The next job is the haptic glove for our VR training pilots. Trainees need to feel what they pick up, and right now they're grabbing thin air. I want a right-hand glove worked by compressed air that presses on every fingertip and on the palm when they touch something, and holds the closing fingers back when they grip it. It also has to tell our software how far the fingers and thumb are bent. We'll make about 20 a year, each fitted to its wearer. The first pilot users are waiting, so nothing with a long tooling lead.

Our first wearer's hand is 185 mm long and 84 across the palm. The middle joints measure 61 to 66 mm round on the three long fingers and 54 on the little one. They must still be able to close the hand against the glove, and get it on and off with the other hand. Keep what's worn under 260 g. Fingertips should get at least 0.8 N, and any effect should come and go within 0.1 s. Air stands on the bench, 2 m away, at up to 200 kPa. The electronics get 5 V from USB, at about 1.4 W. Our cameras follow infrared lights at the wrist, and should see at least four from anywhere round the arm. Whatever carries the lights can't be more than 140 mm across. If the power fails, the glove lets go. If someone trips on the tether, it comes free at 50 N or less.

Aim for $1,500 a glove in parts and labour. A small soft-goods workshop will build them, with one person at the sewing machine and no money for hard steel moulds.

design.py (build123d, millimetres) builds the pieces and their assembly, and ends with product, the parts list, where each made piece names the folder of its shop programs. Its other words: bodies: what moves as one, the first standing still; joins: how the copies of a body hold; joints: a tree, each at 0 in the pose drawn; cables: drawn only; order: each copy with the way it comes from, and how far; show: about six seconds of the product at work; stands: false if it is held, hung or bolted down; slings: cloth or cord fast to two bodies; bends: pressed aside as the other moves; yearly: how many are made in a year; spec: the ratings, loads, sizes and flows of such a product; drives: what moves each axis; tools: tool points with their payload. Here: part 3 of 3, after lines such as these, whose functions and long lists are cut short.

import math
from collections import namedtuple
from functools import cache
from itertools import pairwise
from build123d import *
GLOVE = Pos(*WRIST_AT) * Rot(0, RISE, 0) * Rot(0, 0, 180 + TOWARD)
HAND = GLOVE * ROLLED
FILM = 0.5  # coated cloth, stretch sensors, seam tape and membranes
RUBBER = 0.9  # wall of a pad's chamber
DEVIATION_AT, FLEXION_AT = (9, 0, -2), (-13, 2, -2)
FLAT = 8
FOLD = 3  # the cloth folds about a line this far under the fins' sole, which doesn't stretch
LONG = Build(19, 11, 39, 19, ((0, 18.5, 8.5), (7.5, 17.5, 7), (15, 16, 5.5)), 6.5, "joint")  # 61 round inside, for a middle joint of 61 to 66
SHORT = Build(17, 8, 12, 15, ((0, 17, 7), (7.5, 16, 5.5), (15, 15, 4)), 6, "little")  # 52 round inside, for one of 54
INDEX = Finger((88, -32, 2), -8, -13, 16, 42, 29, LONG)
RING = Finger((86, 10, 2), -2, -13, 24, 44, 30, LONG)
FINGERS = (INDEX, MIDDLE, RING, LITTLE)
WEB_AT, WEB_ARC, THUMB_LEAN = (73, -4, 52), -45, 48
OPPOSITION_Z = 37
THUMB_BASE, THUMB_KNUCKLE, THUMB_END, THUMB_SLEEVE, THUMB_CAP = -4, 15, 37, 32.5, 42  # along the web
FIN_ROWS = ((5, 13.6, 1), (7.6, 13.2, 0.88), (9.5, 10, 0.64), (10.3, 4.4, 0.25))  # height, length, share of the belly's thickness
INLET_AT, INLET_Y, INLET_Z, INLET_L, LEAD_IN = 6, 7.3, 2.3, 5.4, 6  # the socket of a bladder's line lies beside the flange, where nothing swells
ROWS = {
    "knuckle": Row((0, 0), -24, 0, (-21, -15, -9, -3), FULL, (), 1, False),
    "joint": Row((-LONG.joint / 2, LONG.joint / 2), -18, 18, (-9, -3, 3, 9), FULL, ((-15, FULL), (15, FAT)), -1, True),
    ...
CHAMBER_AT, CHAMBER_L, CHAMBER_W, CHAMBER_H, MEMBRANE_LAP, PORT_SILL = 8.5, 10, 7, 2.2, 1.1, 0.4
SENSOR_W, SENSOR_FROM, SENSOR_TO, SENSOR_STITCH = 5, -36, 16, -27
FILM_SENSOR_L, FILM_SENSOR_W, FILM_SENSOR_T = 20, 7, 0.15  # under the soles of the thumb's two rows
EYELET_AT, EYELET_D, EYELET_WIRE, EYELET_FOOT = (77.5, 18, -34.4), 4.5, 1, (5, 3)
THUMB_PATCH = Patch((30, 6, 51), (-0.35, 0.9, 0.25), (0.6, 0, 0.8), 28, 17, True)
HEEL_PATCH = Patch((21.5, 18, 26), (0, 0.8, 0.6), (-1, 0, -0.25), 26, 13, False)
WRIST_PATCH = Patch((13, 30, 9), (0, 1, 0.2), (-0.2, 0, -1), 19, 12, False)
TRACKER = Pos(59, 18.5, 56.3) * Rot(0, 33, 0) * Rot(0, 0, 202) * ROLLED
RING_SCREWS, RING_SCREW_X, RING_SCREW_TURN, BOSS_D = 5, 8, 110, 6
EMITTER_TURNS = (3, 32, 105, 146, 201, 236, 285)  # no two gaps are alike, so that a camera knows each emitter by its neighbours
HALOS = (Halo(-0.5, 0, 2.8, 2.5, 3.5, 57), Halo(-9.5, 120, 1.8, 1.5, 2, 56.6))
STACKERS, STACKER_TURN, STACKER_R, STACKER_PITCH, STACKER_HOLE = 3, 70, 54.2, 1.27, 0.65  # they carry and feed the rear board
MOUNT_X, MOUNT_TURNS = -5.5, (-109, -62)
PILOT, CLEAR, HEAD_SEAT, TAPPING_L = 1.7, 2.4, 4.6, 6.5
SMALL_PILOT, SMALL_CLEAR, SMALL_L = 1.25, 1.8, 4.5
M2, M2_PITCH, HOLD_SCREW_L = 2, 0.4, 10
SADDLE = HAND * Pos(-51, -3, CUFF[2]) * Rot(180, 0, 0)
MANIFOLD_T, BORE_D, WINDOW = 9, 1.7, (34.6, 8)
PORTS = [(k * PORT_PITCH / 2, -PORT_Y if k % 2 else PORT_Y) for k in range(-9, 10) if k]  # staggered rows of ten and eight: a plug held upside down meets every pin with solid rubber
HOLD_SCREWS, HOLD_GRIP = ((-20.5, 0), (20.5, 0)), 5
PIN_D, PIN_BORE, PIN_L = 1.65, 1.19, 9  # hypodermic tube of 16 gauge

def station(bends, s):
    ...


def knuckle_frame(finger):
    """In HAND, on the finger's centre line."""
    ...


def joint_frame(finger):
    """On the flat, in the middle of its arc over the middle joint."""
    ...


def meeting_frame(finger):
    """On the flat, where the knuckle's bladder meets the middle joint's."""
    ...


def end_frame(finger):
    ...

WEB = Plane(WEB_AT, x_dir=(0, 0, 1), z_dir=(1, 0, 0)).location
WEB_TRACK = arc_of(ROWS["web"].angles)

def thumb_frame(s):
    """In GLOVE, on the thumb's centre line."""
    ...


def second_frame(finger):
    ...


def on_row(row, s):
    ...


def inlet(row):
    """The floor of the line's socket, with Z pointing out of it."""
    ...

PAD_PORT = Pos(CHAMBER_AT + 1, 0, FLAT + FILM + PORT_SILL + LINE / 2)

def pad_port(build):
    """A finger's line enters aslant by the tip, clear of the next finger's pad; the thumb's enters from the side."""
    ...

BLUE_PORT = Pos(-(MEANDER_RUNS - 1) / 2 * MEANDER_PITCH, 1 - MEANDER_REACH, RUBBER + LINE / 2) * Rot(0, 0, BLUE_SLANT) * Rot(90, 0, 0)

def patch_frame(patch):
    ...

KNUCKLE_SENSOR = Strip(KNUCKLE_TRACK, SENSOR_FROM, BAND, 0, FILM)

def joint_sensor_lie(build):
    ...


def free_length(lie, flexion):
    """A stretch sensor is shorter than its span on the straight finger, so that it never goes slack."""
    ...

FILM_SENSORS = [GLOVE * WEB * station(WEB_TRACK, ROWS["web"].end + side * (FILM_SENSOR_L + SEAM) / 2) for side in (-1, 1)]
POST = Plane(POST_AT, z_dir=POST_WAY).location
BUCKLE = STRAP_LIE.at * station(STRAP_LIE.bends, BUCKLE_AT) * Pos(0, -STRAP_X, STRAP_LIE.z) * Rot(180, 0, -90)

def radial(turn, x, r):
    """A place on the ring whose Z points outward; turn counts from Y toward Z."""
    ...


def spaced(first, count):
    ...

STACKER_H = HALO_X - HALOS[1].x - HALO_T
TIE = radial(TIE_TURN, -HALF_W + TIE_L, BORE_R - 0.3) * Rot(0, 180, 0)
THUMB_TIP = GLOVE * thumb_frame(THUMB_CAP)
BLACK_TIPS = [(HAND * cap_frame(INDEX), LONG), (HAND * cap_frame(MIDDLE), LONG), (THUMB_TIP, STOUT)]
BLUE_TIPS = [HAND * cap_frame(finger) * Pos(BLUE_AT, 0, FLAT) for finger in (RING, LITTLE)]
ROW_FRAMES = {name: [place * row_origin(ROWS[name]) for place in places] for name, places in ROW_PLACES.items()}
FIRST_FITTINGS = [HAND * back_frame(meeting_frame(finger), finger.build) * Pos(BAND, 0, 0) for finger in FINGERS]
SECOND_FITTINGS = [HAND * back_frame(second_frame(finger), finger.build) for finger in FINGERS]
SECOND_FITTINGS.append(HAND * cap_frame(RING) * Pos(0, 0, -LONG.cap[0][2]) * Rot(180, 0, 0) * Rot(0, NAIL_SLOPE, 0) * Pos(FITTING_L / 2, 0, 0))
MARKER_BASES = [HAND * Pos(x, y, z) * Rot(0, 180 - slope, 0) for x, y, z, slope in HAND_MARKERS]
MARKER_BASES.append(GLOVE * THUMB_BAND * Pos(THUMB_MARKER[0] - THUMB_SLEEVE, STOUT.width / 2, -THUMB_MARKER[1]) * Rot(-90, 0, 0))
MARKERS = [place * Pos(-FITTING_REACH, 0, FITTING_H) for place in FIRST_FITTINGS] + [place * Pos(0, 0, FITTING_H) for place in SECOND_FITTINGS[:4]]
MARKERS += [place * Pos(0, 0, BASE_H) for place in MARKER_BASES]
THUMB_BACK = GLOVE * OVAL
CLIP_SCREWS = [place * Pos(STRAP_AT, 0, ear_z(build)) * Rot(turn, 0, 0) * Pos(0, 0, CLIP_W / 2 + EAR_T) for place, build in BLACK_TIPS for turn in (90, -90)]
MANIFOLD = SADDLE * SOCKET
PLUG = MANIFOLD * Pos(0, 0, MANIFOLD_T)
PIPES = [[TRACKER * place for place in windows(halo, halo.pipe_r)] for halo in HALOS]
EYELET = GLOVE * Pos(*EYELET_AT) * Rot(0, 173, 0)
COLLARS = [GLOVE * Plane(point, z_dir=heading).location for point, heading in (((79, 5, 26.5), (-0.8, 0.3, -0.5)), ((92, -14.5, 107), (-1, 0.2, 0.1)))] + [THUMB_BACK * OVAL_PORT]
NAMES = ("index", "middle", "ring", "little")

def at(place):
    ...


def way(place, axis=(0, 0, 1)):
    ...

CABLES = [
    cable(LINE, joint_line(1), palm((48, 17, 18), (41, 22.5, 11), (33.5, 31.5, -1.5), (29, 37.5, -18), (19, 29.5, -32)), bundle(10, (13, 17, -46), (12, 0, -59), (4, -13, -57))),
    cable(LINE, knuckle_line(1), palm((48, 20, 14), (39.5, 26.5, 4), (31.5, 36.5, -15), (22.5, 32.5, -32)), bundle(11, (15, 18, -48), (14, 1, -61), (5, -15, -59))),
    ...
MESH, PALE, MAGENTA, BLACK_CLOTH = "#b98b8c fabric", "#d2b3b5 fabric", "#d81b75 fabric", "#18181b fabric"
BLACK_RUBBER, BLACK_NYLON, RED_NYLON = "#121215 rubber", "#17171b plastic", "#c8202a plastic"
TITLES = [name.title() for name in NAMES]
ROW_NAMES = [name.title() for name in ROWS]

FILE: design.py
MADE = [
    ("fabric", MESH, ["Hand panel", "Wrist gusset", "Wrist band", "Joint sleeve", "Little joint sleeve", "End sleeve", "Little end sleeve", "Finger tip", "Little finger tip",
                      "Thumb gusset", "Thumb root band", "Thumb knuckle sleeve", "Thumb band", "Thumb end sleeve", "Thumb tip",
                      *(f"{title} {kind}" for title in TITLES for kind in ("knuckle sleeve", "first band", "second band"))]),
    ("fabric", PALE, ["Index strip", *(f"{name} {kind}" for name in ROW_NAMES for kind in ("sole", "strip"))]),
    ("fabric", MAGENTA, ["Rear cuff", "Front cuff"]),
    ("fabric", BLACK_CLOTH, ["Rear seam tape", "Front seam tape", "Hook tape", "Binding", "Tie", "Saddle strap", "Strap tab"]),
    ("fabric", "#303034 fabric", ["Wrist strap"]),
    ("fabric", "#dc2230 fabric", ["Red band"]),
    ("foam", "black foam", ["Foam pad"]),
    ("rubber CR", BLACK_RUBBER, [*(f"{name} bladder" for name in ROW_NAMES), "Tether plug"]),
    ("rubber CR", "#2c2e33 rubber", ["Tip pad", "Thumb pad"]),
    ("rubber CR", "#2a92d6 rubber", ["Blue pad"]),
    ("rubber CR", "#4a4b54 rubber", ["Thumb patch", "Heel patch", "Wrist patch"]),
    ("rubber CR", "#dccbcd rubber", ["Tip membrane", "Blue membrane", "Thumb patch membrane", "Heel patch membrane", "Wrist patch membrane"]),
    ("PA12", BLACK_NYLON, ["Tracker inner shell", "Tracker outer shell", "Saddle", "Saddle lid", "Buckle", "Band knob", "Marker", "Thumb clip", "Palm anchor", "Index anchor"]),
    ("PA12", RED_NYLON, ["Knuckle fitting", "Joint fitting", "Marker base", "Band post"]),
    ("PA12", "#b9a2a8 plastic", ["Thumb pocket", "Nail clip"]),
    ("PA12", "#45454c plastic", ["Thumb fitting"]),
    ("PA12", "#f0682a plastic", ["Collar"]),
    ("aluminium 6061-T6", "aluminium", ["Manifold"]),
    ("FR4", "green", ["Emitter board", "Wrist board"]),
]
PIECES = {name: {"folder": name.lower().replace(" ", "_"), "material": material, "finish": finish} for material, finish, names in MADE for name in names}
PIECES["Manifold"]["threads"] = [{"male": False, "d": M2, "pitch": M2_PITCH, "from": [x, y, MANIFOLD_T], "to": [x, y, 0]} for x, y in HOLD_SCREWS]
PIECES |= {f"{name} screw": {"bought": f"TAPPING 1.6x{SMALL_L}"} for name in ("Clip", "Board")}
PIECES |= {f"{name} screw": {"bought": f"TAPPING 2.2x{TAPPING_L}"} for name in ("Shell", "Mount", "Lid")}
PIECES["Shell screw"]["finish"] = "blackened steel"
PIECES |= {name: {"bought": f"frosted light pipe {halo.pipe} x {halo.pipe_l}", "material": "PC", "finish": "#55555e plastic", "grams": grams} for name, halo, grams in zip(("Light pipe", "Small light pipe"), HALOS, (0.02, 0.005))}
STRETCH_SENSORS = (("Knuckle sensor", KNUCKLE_SENSOR, 0), ("Joint sensor", joint_sensor_lie(LONG), LONG.joint), ("Little joint sensor", joint_sensor_lie(SHORT), SHORT.joint))
PIECES |= {name: {"bought": f"resistive stretch sensor sealed in silicone, with sewing tabs, {SENSOR_W} x {free_length(lie, flexion)} free, 1.3 kOhm to 3.5 kOhm at 100% strain", "material": "silicone", "finish": "#55202a rubber", "grams": 0.12}
           for name, lie, flexion in STRETCH_SENSORS}
PIECES |= {
    "Thumb sensor": {"bought": f"printed bend sensor sealed in polyurethane film, {FILM_SENSOR_W} x {FILM_SENSOR_L}, 10 kOhm flat to 30 kOhm bent", "material": "TPU", "finish": "#55202a rubber", "grams": 0.03},
    "Manifold screw": {"bought": f"ISO4762 M2x{HOLD_SCREW_L}"},
    "Port pin": {"bought": f"stainless tube coupler {PIN_D} x {PIN_L}", "material": "stainless steel 304", "finish": "stainless steel", "grams": 0.07},
    "Board stacker": {"bought": f"board stacker 1 x 2 pins, pitch {STACKER_PITCH}, {STACKER_H:g} high", "material": "brass C260", "finish": BLACK_NYLON, "grams": 0.08},
    "Eyelet": {"bought": f"steel eye {EYELET_D} x {EYELET_WIRE} on a bonding foot", "material": "stainless steel 304", "finish": "stainless steel", "grams": 0.07},
}


def several(name, count, first=1):
    return [f"{name}-{k}" for k in range(first, first + count)]


def shared(k, kind):
    """The copy on a finger of a piece that the three long fingers share."""
    return f"{kind}-{k + 1}" if k < 3 else f"Little {kind.lower()}-1"


def row_of(name, copy=1):
    return [f"{name} {kind}-{copy}" for kind in ("sole", "bladder", "strip")]


def hinge(name, on, moves, place, axis, low, high, flexes):
    return {"name": name, "type": "hinge", "on": on, "moves": moves, "at": at(place), "axis": way(place, axis), "range": [low, high], "flexes": flexes}


def put(names, place, axis=(0, 0, 1), travel=30):
    return {"put": [names] if isinstance(names, str) else names, "from": way(place, axis), "travel": travel}


def group(name, first, *steps):
    return {"group": name, "steps": [{"put": [first]}, *steps]}


def one_by_one(names, places, axis=(0, 0, 1), travel=15):
    return [put(name, place, axis, travel) for name, place in zip(names, places)]


def threaded(name):
    return {"put": [name], "in_place": "threaded"}  # each fin is pinched and drawn through its slot


X, Y, Z, BACK, DOWN = (1, 0, 0), (0, 1, 0), (0, 0, 1), (-1, 0, 0), (0, 0, -1)
FIN_BAR, PAD_BAR = 2, 0.6
FIN_THRUST = (4.5, 7.5)  # N between two fins at FIN_BAR, once their walls have closed the gap and the solid fins have leant: on BEND_R, and at the end of a joint's range
FIN_ARM = 6.2  # from the sole, which takes that thrust in tension
RATED, PEAK = (round(thrust * FIN_ARM / 1000, 3) for thrust in FIN_THRUST)  # N m

SPREADS = (((-20, 0), {}), ((-10, 5), {"index spread": -20, "ring spread": 10, "little spread": 25}), ((0, 10), {"little spread": 25}), ((0, 25), {}))

BODIES = {
    "cuff": ["Rear cuff-1"],
    "wrist": ["Front cuff-1", "Wrist band-1", "Binding-1", "Buckle-1", "Wrist gusset-1"],
    "palm": ["Hand panel-1", "Red band-1", "Band post-1", "Band knob-1", "Collar-1", "Eyelet-1", *several("Marker base", 3), *several("Marker", 3, 9),
             *(f"{name} patch{kind}-1" for name in ("Heel", "Wrist") for kind in ("", " membrane"))],
    "thumb ball": ["Thumb gusset-1", *row_of("Web"), "Thumb sensor-1", "Thumb patch-1", "Thumb patch membrane-1"],
    "thumb root": ["Thumb root band-1", "Thumb knuckle sleeve-1", *row_of("Thumb"), "Thumb sensor-2"],
    "thumb first": ["Thumb band-1", "Thumb end sleeve-1", "Thumb pocket-1", "Thumb fitting-1", "Collar-3", "Marker base-4", "Marker-12"],
    "thumb tip": ["Thumb tip-1", "Thumb pad-1", "Tip membrane-3", "Thumb clip-1", *several("Clip screw", 2, 5), "Collar-2"],
}
# The joints are the wearer's. Under a fin row, and just past the thumb's, the hinge is the cloth's fold, 5 nearer the palm than the bones' axis
JOINTS = [
    hinge("wrist flexion", "cuff", "wrist", HAND * Pos(*FLEXION_AT), (0, -1, 0), -60, 60, "Front cuff-1"),
    hinge("wrist sideways", "wrist", "palm", HAND * Pos(*DEVIATION_AT), DOWN, -30, 20, "Wrist gusset-1"),
    hinge("thumb opposition", "palm", "thumb ball", GLOVE * Pos(*WEB_AT[:2], OPPOSITION_Z), BACK, 0, 50, "Web strip-1"),
    hinge("thumb base", "thumb ball", "thumb root", GLOVE * WEB * station(WEB_TRACK, THUMB_BASE) * Pos(0, 0, -FOLD), (0, -1, 0), 0, 40, "Web bladder-1"),
    hinge("thumb knuckle", "thumb root", "thumb first", GLOVE * WEB * station(WEB_TRACK, THUMB_KNUCKLE) * Pos(0, 0, -FOLD), (0, -1, 0), 0, 55, "Thumb bladder-1"),
    hinge("thumb end", "thumb first", "thumb tip", GLOVE * thumb_frame(THUMB_END) * Pos(0, 0, FLAT - FOLD), (0, -1, 0), 0, 80, "Thumb end sleeve-1"),
]
DRIVEN = [("thumb base", "Web bladder-1", "Thumb bladder-1"), ("thumb knuckle", "Thumb bladder-1", "Thumb band-1")]
# Slings are the pieces that lie across a joint: they stretch with it and stop nothing, and the patches and sensors among them are rubber or film
SLINGS = [[name, "cuff", "wrist"] for name in ("Front seam tape-1", "Hook tape-1", "Wrist strap-1")]
SLINGS += [[f"{name} patch{kind}-1", *bodies] for name, bodies in (("Thumb", ("palm", "thumb root")), ("Heel", ("wrist", "palm")), ("Wrist", ("wrist", "palm"))) for kind in ("", " membrane")]
SLINGS += [[name, "palm", "thumb root"] for name in ("Thumb gusset-1", "Web sole-1", "Thumb sensor-1")] + [["Web strip-1", "thumb ball", "thumb root"]]
SLINGS += [[name, "thumb root", "thumb first"] for name in ("Thumb knuckle sleeve-1", *row_of("Thumb")[::2], "Thumb sensor-2")]
PINS, LIGHT_PIPES = several("Port pin", len(PORTS)), several("Light pipe", len(EMITTER_TURNS)) + several("Small light pipe", len(EMITTER_TURNS))
THUMB_CLOTH = ["Hand panel-1", "Thumb gusset-1", "Thumb root band-1", "Thumb knuckle sleeve-1", "Thumb band-1", "Thumb end sleeve-1", "Thumb tip-1"]
SEWN = [*pairwise(["Rear cuff-1", "Front cuff-1", "Wrist band-1", "Wrist gusset-1", "Hand panel-1"]), *pairwise(THUMB_CLOTH), *pairwise(f"{title} knuckle sleeve-1" for title in TITLES),
        ("Rear seam tape-1", "Rear cuff-1"), ("Front seam tape-1", "Rear cuff-1"), ("Front seam tape-1", "Wrist band-1"), ("Binding-1", "Wrist band-1"),
        ("Hook tape-1", "Front cuff-1"), ("Wrist strap-1", "Hook tape-1"),  # only at their fixed ends: the rest is hook and loop
        ("Saddle strap-1", "Rear seam tape-1"), ("Strap tab-1", "Saddle strap-1"),  # likewise
        ("Buckle-1", "Wrist strap-1"), ("Red band-1", "Hand panel-1"), ("Web sole-1", "Hand panel-1"), ("Foam pad-1", "Rear cuff-1")]
GLUED = [("Buckle-1", "Wrist band-1"), ("Band post-1", "Hand panel-1"), ("Band post-1", "Red band-1"), ("Band knob-1", "Band post-1"), ("Saddle-1", "Foam pad-1"), ("Tie-1", "Tracker inner shell-1"),
         *((name, "Thumb band-1") for name in ("Thumb pocket-1", "Thumb fitting-1", "Marker base-4")), ("Collar-3", "Thumb fitting-1"), ("Joint fitting-5", "Finger tip-3"),
         ("Thumb sensor-1", "Web sole-1"), ("Thumb sensor-2", "Thumb sole-1"), ("Thumb sensor-2", "Thumb band-1"), ("Eyelet-1", "Hand panel-1"),
         *((f"{name} patch{kind}-1", cloth) for name, cloth in (("Thumb", "Thumb gusset-1"), ("Heel", "Hand panel-1"), ("Wrist", "Hand panel-1")) for kind in ("", " membrane")),
         *((f"{name} patch-1", f"{name} patch membrane-1") for name in ("Thumb", "Heel", "Wrist")), *((base, "Hand panel-1") for base in several("Marker base", 3)),
         *((pin, "Manifold-1") for pin in PINS), *((pipe, "Tracker outer shell-1") for pipe in LIGHT_PIPES),
         *zip(several("Marker", len(MARKERS)), several("Knuckle fitting", 4) + several("Joint fitting", 4) + several("Marker base", len(MARKER_BASES)))]
SOLDERED = [(stacker, board) for stacker in several("Board stacker", STACKERS) for board in several("Emitter board", len(HALOS))]
FLOWS, CREASES, FIT_CLOTH, FIT_ROWS, FIT_TIPS, FIT_BACKS = [], [], [], [], [], []


def add_rows(digit, pieces, rows, cloth, extras):
    """A digit's two bladders: each is closed and covered aside, and then sewn on by its sole's margins. They meet end to end on the anchor band."""
    for which, (sole, bladder, cover), (name, copy), under, extra in zip(("near", "far"), pieces, rows, (cloth[:2], cloth[1:3]), extras):
        row, frame = ROWS[name], ROW_FRAMES[name][copy]
        GLUED.extend([(sole, bladder), (cover, bladder)])
        SEWN.extend((sole, piece) for piece in under)
        FIT_ROWS.extend([group(f"{digit} {which} row", bladder, put(sole, frame, DOWN, 12), *extra, threaded(cover)), put(f"@{digit} {which} row", frame, Z, 20)])
        FLOWS.append({"of": "air", "bar": FIN_BAR, "in": at(frame * inlet(row) * Pos(0, 0, INLET_L - 1)), "out": at(frame * on_row(row, row.fins[-1]) * Pos(0, 0, FIN_ROWS[0][0])), "bore": 0.5})
    near, far = pieces
    SEWN.append((near[0], far[0]))
    GLUED.extend([(near[1], far[1]), (far[1], cloth[3])])


for k, (finger, name, title) in enumerate(zip(FINGERS, NAMES, TITLES)):
    root, first, second, tip = f"{name} root", f"{name} first", f"{name} second", f"{name} tip"
    cloth = [f"{title} knuckle sleeve-1", f"{title} first band-1", shared(k, "Joint sleeve"), f"{title} second band-1", shared(k, "End sleeve"), shared(k, "Finger tip")]
    anchor, cover = (f"Palm anchor-{k}", f"Knuckle strip-{k}") if k else ("Index anchor-1", "Index strip-1")
    near, far = [*row_of("Knuckle", k + 1)[:2], cover], row_of(finger.build.fins.title(), k % 3 + 1)
    sensors, fittings = (f"Knuckle sensor-{k + 1}", shared(k, "Joint sensor")), (f"Knuckle fitting-{k + 1}", f"Joint fitting-{k + 1}")
    pad = [f"Tip pad-{k + 1}", f"Tip membrane-{k + 1}", f"Nail clip-{k + 1}", *several("Clip screw", 2, 2 * k + 1)] if k < 2 else [f"Blue pad-{k - 1}", f"Blue membrane-{k - 1}"]
    BODIES["palm"] += [cloth[0], anchor]
    BODIES[root] = [*near, sensors[0]]
    BODIES[first] = [*cloth[1:3], *far, sensors[1], fittings[0], f"Marker-{k + 1}"]
    BODIES[second] = [*cloth[3:5], fittings[1], f"Marker-{k + 5}"]
    BODIES[tip] = [cloth[5], *pad] + ["Joint fitting-5"] * (finger is RING)
    JOINTS += [
        hinge(f"{name} spread", "palm", root, HAND * knuckle_frame(finger), Z, *SPREADS[k][0], near[2]) | {"after": SPREADS[k][1]},  # all the cloth at the knuckle bends
        hinge(f"{name} knuckle", root, first, HAND * knuckle_frame(finger) * Pos(0, 0, FLAT - FOLD), (0, -1, 0), 0, 90, near[1]),
        hinge(f"{name} middle", first, second, HAND * joint_frame(finger) * Pos(0, 0, -FOLD), (0, -1, 0), -finger.build.joint, 100 - finger.build.joint, far[1]),
        hinge(f"{name} end", second, tip, HAND * end_frame(finger), (0, -1, 0), -finger.build.end, 70 - finger.build.end, cloth[4]),
    ]
    DRIVEN += [(f"{name} knuckle", near[1], far[1]), (f"{name} middle", far[1], cloth[3])]
    SLINGS += [[copy, "palm", first] for copy in (cloth[0], *near[::2], sensors[0])] + [[copy, first, second] for copy in (cloth[2], *far[::2], sensors[1])]
    CREASES += [[near[1], anchor], [near[2], fittings[0]], [near[2], f"Marker-{k + 1}"]]
    SEWN += [*pairwise(["Hand panel-1", *cloth]), (sensors[0], "Hand panel-1"), (sensors[0], cloth[1]), (sensors[1], cloth[1]), (sensors[1], cloth[3])]
    GLUED += [(anchor, "Hand panel-1"), (anchor, near[0]), (anchor, near[2]), (fittings[0], cloth[1]), (fittings[1], cloth[3]), (pad[0], pad[1]), (pad[1], cloth[5])] + [(pad[0], cloth[5])] * (k < 2)
    frames = (HAND * meeting_frame(finger), HAND * joint_frame(finger), HAND * second_frame(finger), HAND * end_frame(finger), HAND * end_frame(finger))
    FIT_CLOTH[:0] = [group(name, cloth[0], *one_by_one(cloth[1:], frames, X)), put(f"@{name}", HAND, (0, -1, 0), 90)]
    add_rows(name, (near, far), (("knuckle", k), (finger.build.fins, k % 3)), cloth[:4], ([put(anchor, frames[0], BACK)], []))
    FIT_BACKS += [put(sensors[0], FIRST_FITTINGS[k]), put(sensors[1], HAND * joint_frame(finger), DOWN), *one_by_one(fittings, (FIRST_FITTINGS[k], SECOND_FITTINGS[k]))]

add_rows("thumb", (row_of("Web"), row_of("Thumb")), (("web", 0), ("thumb", 0)), THUMB_CLOTH[1:5], [[step] for step in one_by_one(several("Thumb sensor", 2), FILM_SENSORS, DOWN)])

GLUED += [("Thumb pad-1", "Tip membrane-3"), ("Tip membrane-3", "Thumb tip-1"), ("Thumb pad-1", "Thumb tip-1")]
for k, ((place, build), pad, clip) in enumerate(zip(BLACK_TIPS, ("Tip pad-1", "Tip pad-2", "Thumb pad-1"), ("Nail clip-1", "Nail clip-2", "Thumb clip-1"))):
    screws = one_by_one(several("Clip screw", 2, 2 * k + 1), CLIP_SCREWS[2 * k:])
    FIT_TIPS += [group(f"tip {k + 1}", pad, put(f"Tip membrane-{k + 1}", place, DOWN), put(clip, place, DOWN), *screws), put(f"@tip {k + 1}", place, X, 40)]
    FLOWS.append({"of": "air", "bar": PAD_BAR, "in": at(place * pad_port(build) * Pos(0, 0, 4)), "out": at(place * PAD_PORT), "bore": 0.5})
for k, place in enumerate(BLUE_TIPS, 1):
    FIT_TIPS += one_by_one((f"Blue membrane-{k}", f"Blue pad-{k}"), (place, place))
    FLOWS.append({"of": "air", "bar": PAD_BAR, "in": at(place * Pos(0, 0, FILM) * BLUE_PORT * Pos(0, 0, 1.5)), "out": at(place * Pos(0, 0, FILM + RUBBER)), "bore": 0.5})

ORDER = [
    {"put": ["Hand panel-1"]},
    *FIT_CLOTH,
    *one_by_one(THUMB_CLOTH[1:4], [GLOVE] * 3, Z, 40), *one_by_one(THUMB_CLOTH[4:], [THUMB_TIP] * 3, X, 30),
    *one_by_one(("Wrist gusset-1", "Wrist band-1", "Front cuff-1", "Rear cuff-1"), [HAND] * 4, BACK),
    *FIT_ROWS,
    *FIT_TIPS,
    *(put(f"{name} patch{kind}-1", GLOVE * patch_frame(patch)) for name, patch in (("Thumb", THUMB_PATCH), ("Heel", HEEL_PATCH), ("Wrist", WRIST_PATCH)) for kind in (" membrane", "")),
    *FIT_BACKS,
    put("Joint fitting-5", SECOND_FITTINGS[4]), put("Thumb pocket-1", THUMB_BACK), put("Thumb fitting-1", THUMB_BACK), put("Eyelet-1", EYELET),
    *one_by_one(several("Marker base", len(MARKER_BASES)), MARKER_BASES), *one_by_one(several("Marker", len(MARKERS)), MARKERS),
    put("Rear seam tape-1", HAND), put("Front seam tape-1", HAND), put("Binding-1", HAND, (0, 1, 1)),
    put("Band post-1", GLOVE * POST), put("Band knob-1", GLOVE * POST),
    *({"put": [name], "in_place": "wound"} for name in ("Red band-1", "Hook tape-1", "Wrist strap-1")),  # laid round once, and sewn
    put("Buckle-1", HAND * BUCKLE),
    put("Collar-3", COLLARS[2]), put("Collar-1", GLOVE, Y), put("Collar-2", GLOVE, Z, 40),  # two are slid along their lines and bonded to them
    group("manifold", "Manifold-1", put(PINS, MANIFOLD)),
    group("saddle", "Saddle-1", put("@manifold", MANIFOLD, Z, 40), put(several("Manifold screw", 2), MANIFOLD, DOWN), put("Wrist board-1", SADDLE), put(several("Board screw", 2), SADDLE)),
    put("Foam pad-1", SADDLE), put("@saddle", SADDLE),
    {"put": ["Saddle strap-1"], "in_place": "threaded"}, put("Strap tab-1", HAND, (0, -1, 0.5)),
    # The lines are bonded into the manifold, and the sensors' leads are plugged in and laid in the clamp, before the lid goes on.
    put("Saddle lid-1", SADDLE), put(several("Lid screw", 2), SADDLE),
    # The emitters' lead is threaded through the inner shell and soldered in before the ring is closed; its plug goes in last, behind the ring.
    group("emitters", "Emitter board-1", put(several("Board stacker", STACKERS), TRACKER, BACK), put("Emitter board-2", TRACKER, BACK)),
    group("tracker", "Tracker inner shell-1", put("@emitters", TRACKER, BACK), put("Tracker outer shell-1", TRACKER, BACK, 40),
          *one_by_one(several("Shell screw", RING_SCREWS), [TRACKER * radial(turn, 0, 0) for turn in spaced(RING_SCREW_TURN, RING_SCREWS)]),
          *one_by_one(LIGHT_PIPES, PIPES[0] + PIPES[1]), put("Tie-1", TRACKER * TIE)),
    put("@tracker", TRACKER, BACK, 70), *one_by_one(several("Mount screw", 2), [TRACKER * radial(turn, 0, 0) for turn in MOUNT_TURNS]),
    put("Tether plug-1", PLUG),
]


def grasp(thumb, knuckle, middle, end, spread=0):
    move = {"thumb opposition": thumb, "thumb base": thumb / 3, "thumb knuckle": thumb / 3, "thumb end": thumb / 2}
    for name, finger, ((low, high), _) in zip(NAMES, FINGERS, SPREADS):
        behind = (LONG.joint - finger.build.joint) * (middle > 0)
        move |= {f"{name} spread": spread * (low + high), f"{name} knuckle": knuckle * (0.4 if finger is INDEX else 1), f"{name} middle": max(middle + behind, -finger.build.joint), f"{name} end": max(end, -finger.build.end)}
    return move


product = {
    "name": "Haptic feedback glove",
    "yearly": 20,
    "pieces": PIECES,
    "bodies": BODIES,
    "joins": [[a, b, "sew"] for a, b in SEWN] + [[a, b, "glue"] for a, b in GLUED] + [[a, b, "solder"] for a, b in SOLDERED]
             + [["Tether plug-1", pin, "press"] for pin in PINS],
    "joints": JOINTS,
    "slings": SLINGS,
    # Cloth and fins that crease where the hand folds onto itself
    "bends": [["Hand panel-1", "Wrist band-1"], ["Hand panel-1", "Buckle-1"], ["Thumb gusset-1", "Buckle-1"], ["Red band-1", "Wrist band-1"], ["Hand panel-1", "Web bladder-1"], *CREASES,
              *([copy, tip] for copy in row_of("Thumb") for tip in ("Thumb tip-1", "Thumb pad-1", "Tip membrane-3"))],
    # A row's hollow fins swell against each other between its two solid ones: it holds the closing hand back and opens it, but never closes it
    "drives": [{"joint": joint, "by": [bladder, band], "rated": RATED, "peak": PEAK, "speed": 300} for joint, bladder, band in DRIVEN],
    "tools": [{"on": pad, "at": at(place * Pos(CHAMBER_AT, 0, FLAT)), "payload_kg": 0} for pad, (place, _) in zip(("Tip pad-1", "Tip pad-2", "Thumb pad-1"), BLACK_TIPS)],
    "cables": CABLES,
    "order": ORDER,
    "show": [
        {"move": grasp(0, 0, -30, -15, 0.4), "seconds": 1},
        {"move": grasp(32, 32, 8, 8, 0.3), "seconds": 1.5},
        {"move": {"wrist flexion": 25, "wrist sideways": -10}, "seconds": 1},
        {"move": {"wrist flexion": -20, "wrist sideways": 10}, "seconds": 1.2},
        {"move": grasp(0, 0, 0, 0) | {"wrist flexion": 0, "wrist sideways": 0}, "seconds": 1.3},
    ],
    "stands": False,
    "spec": {"grams": 230, "volts": 5, "watts": 1.4, "flows": FLOWS},
}
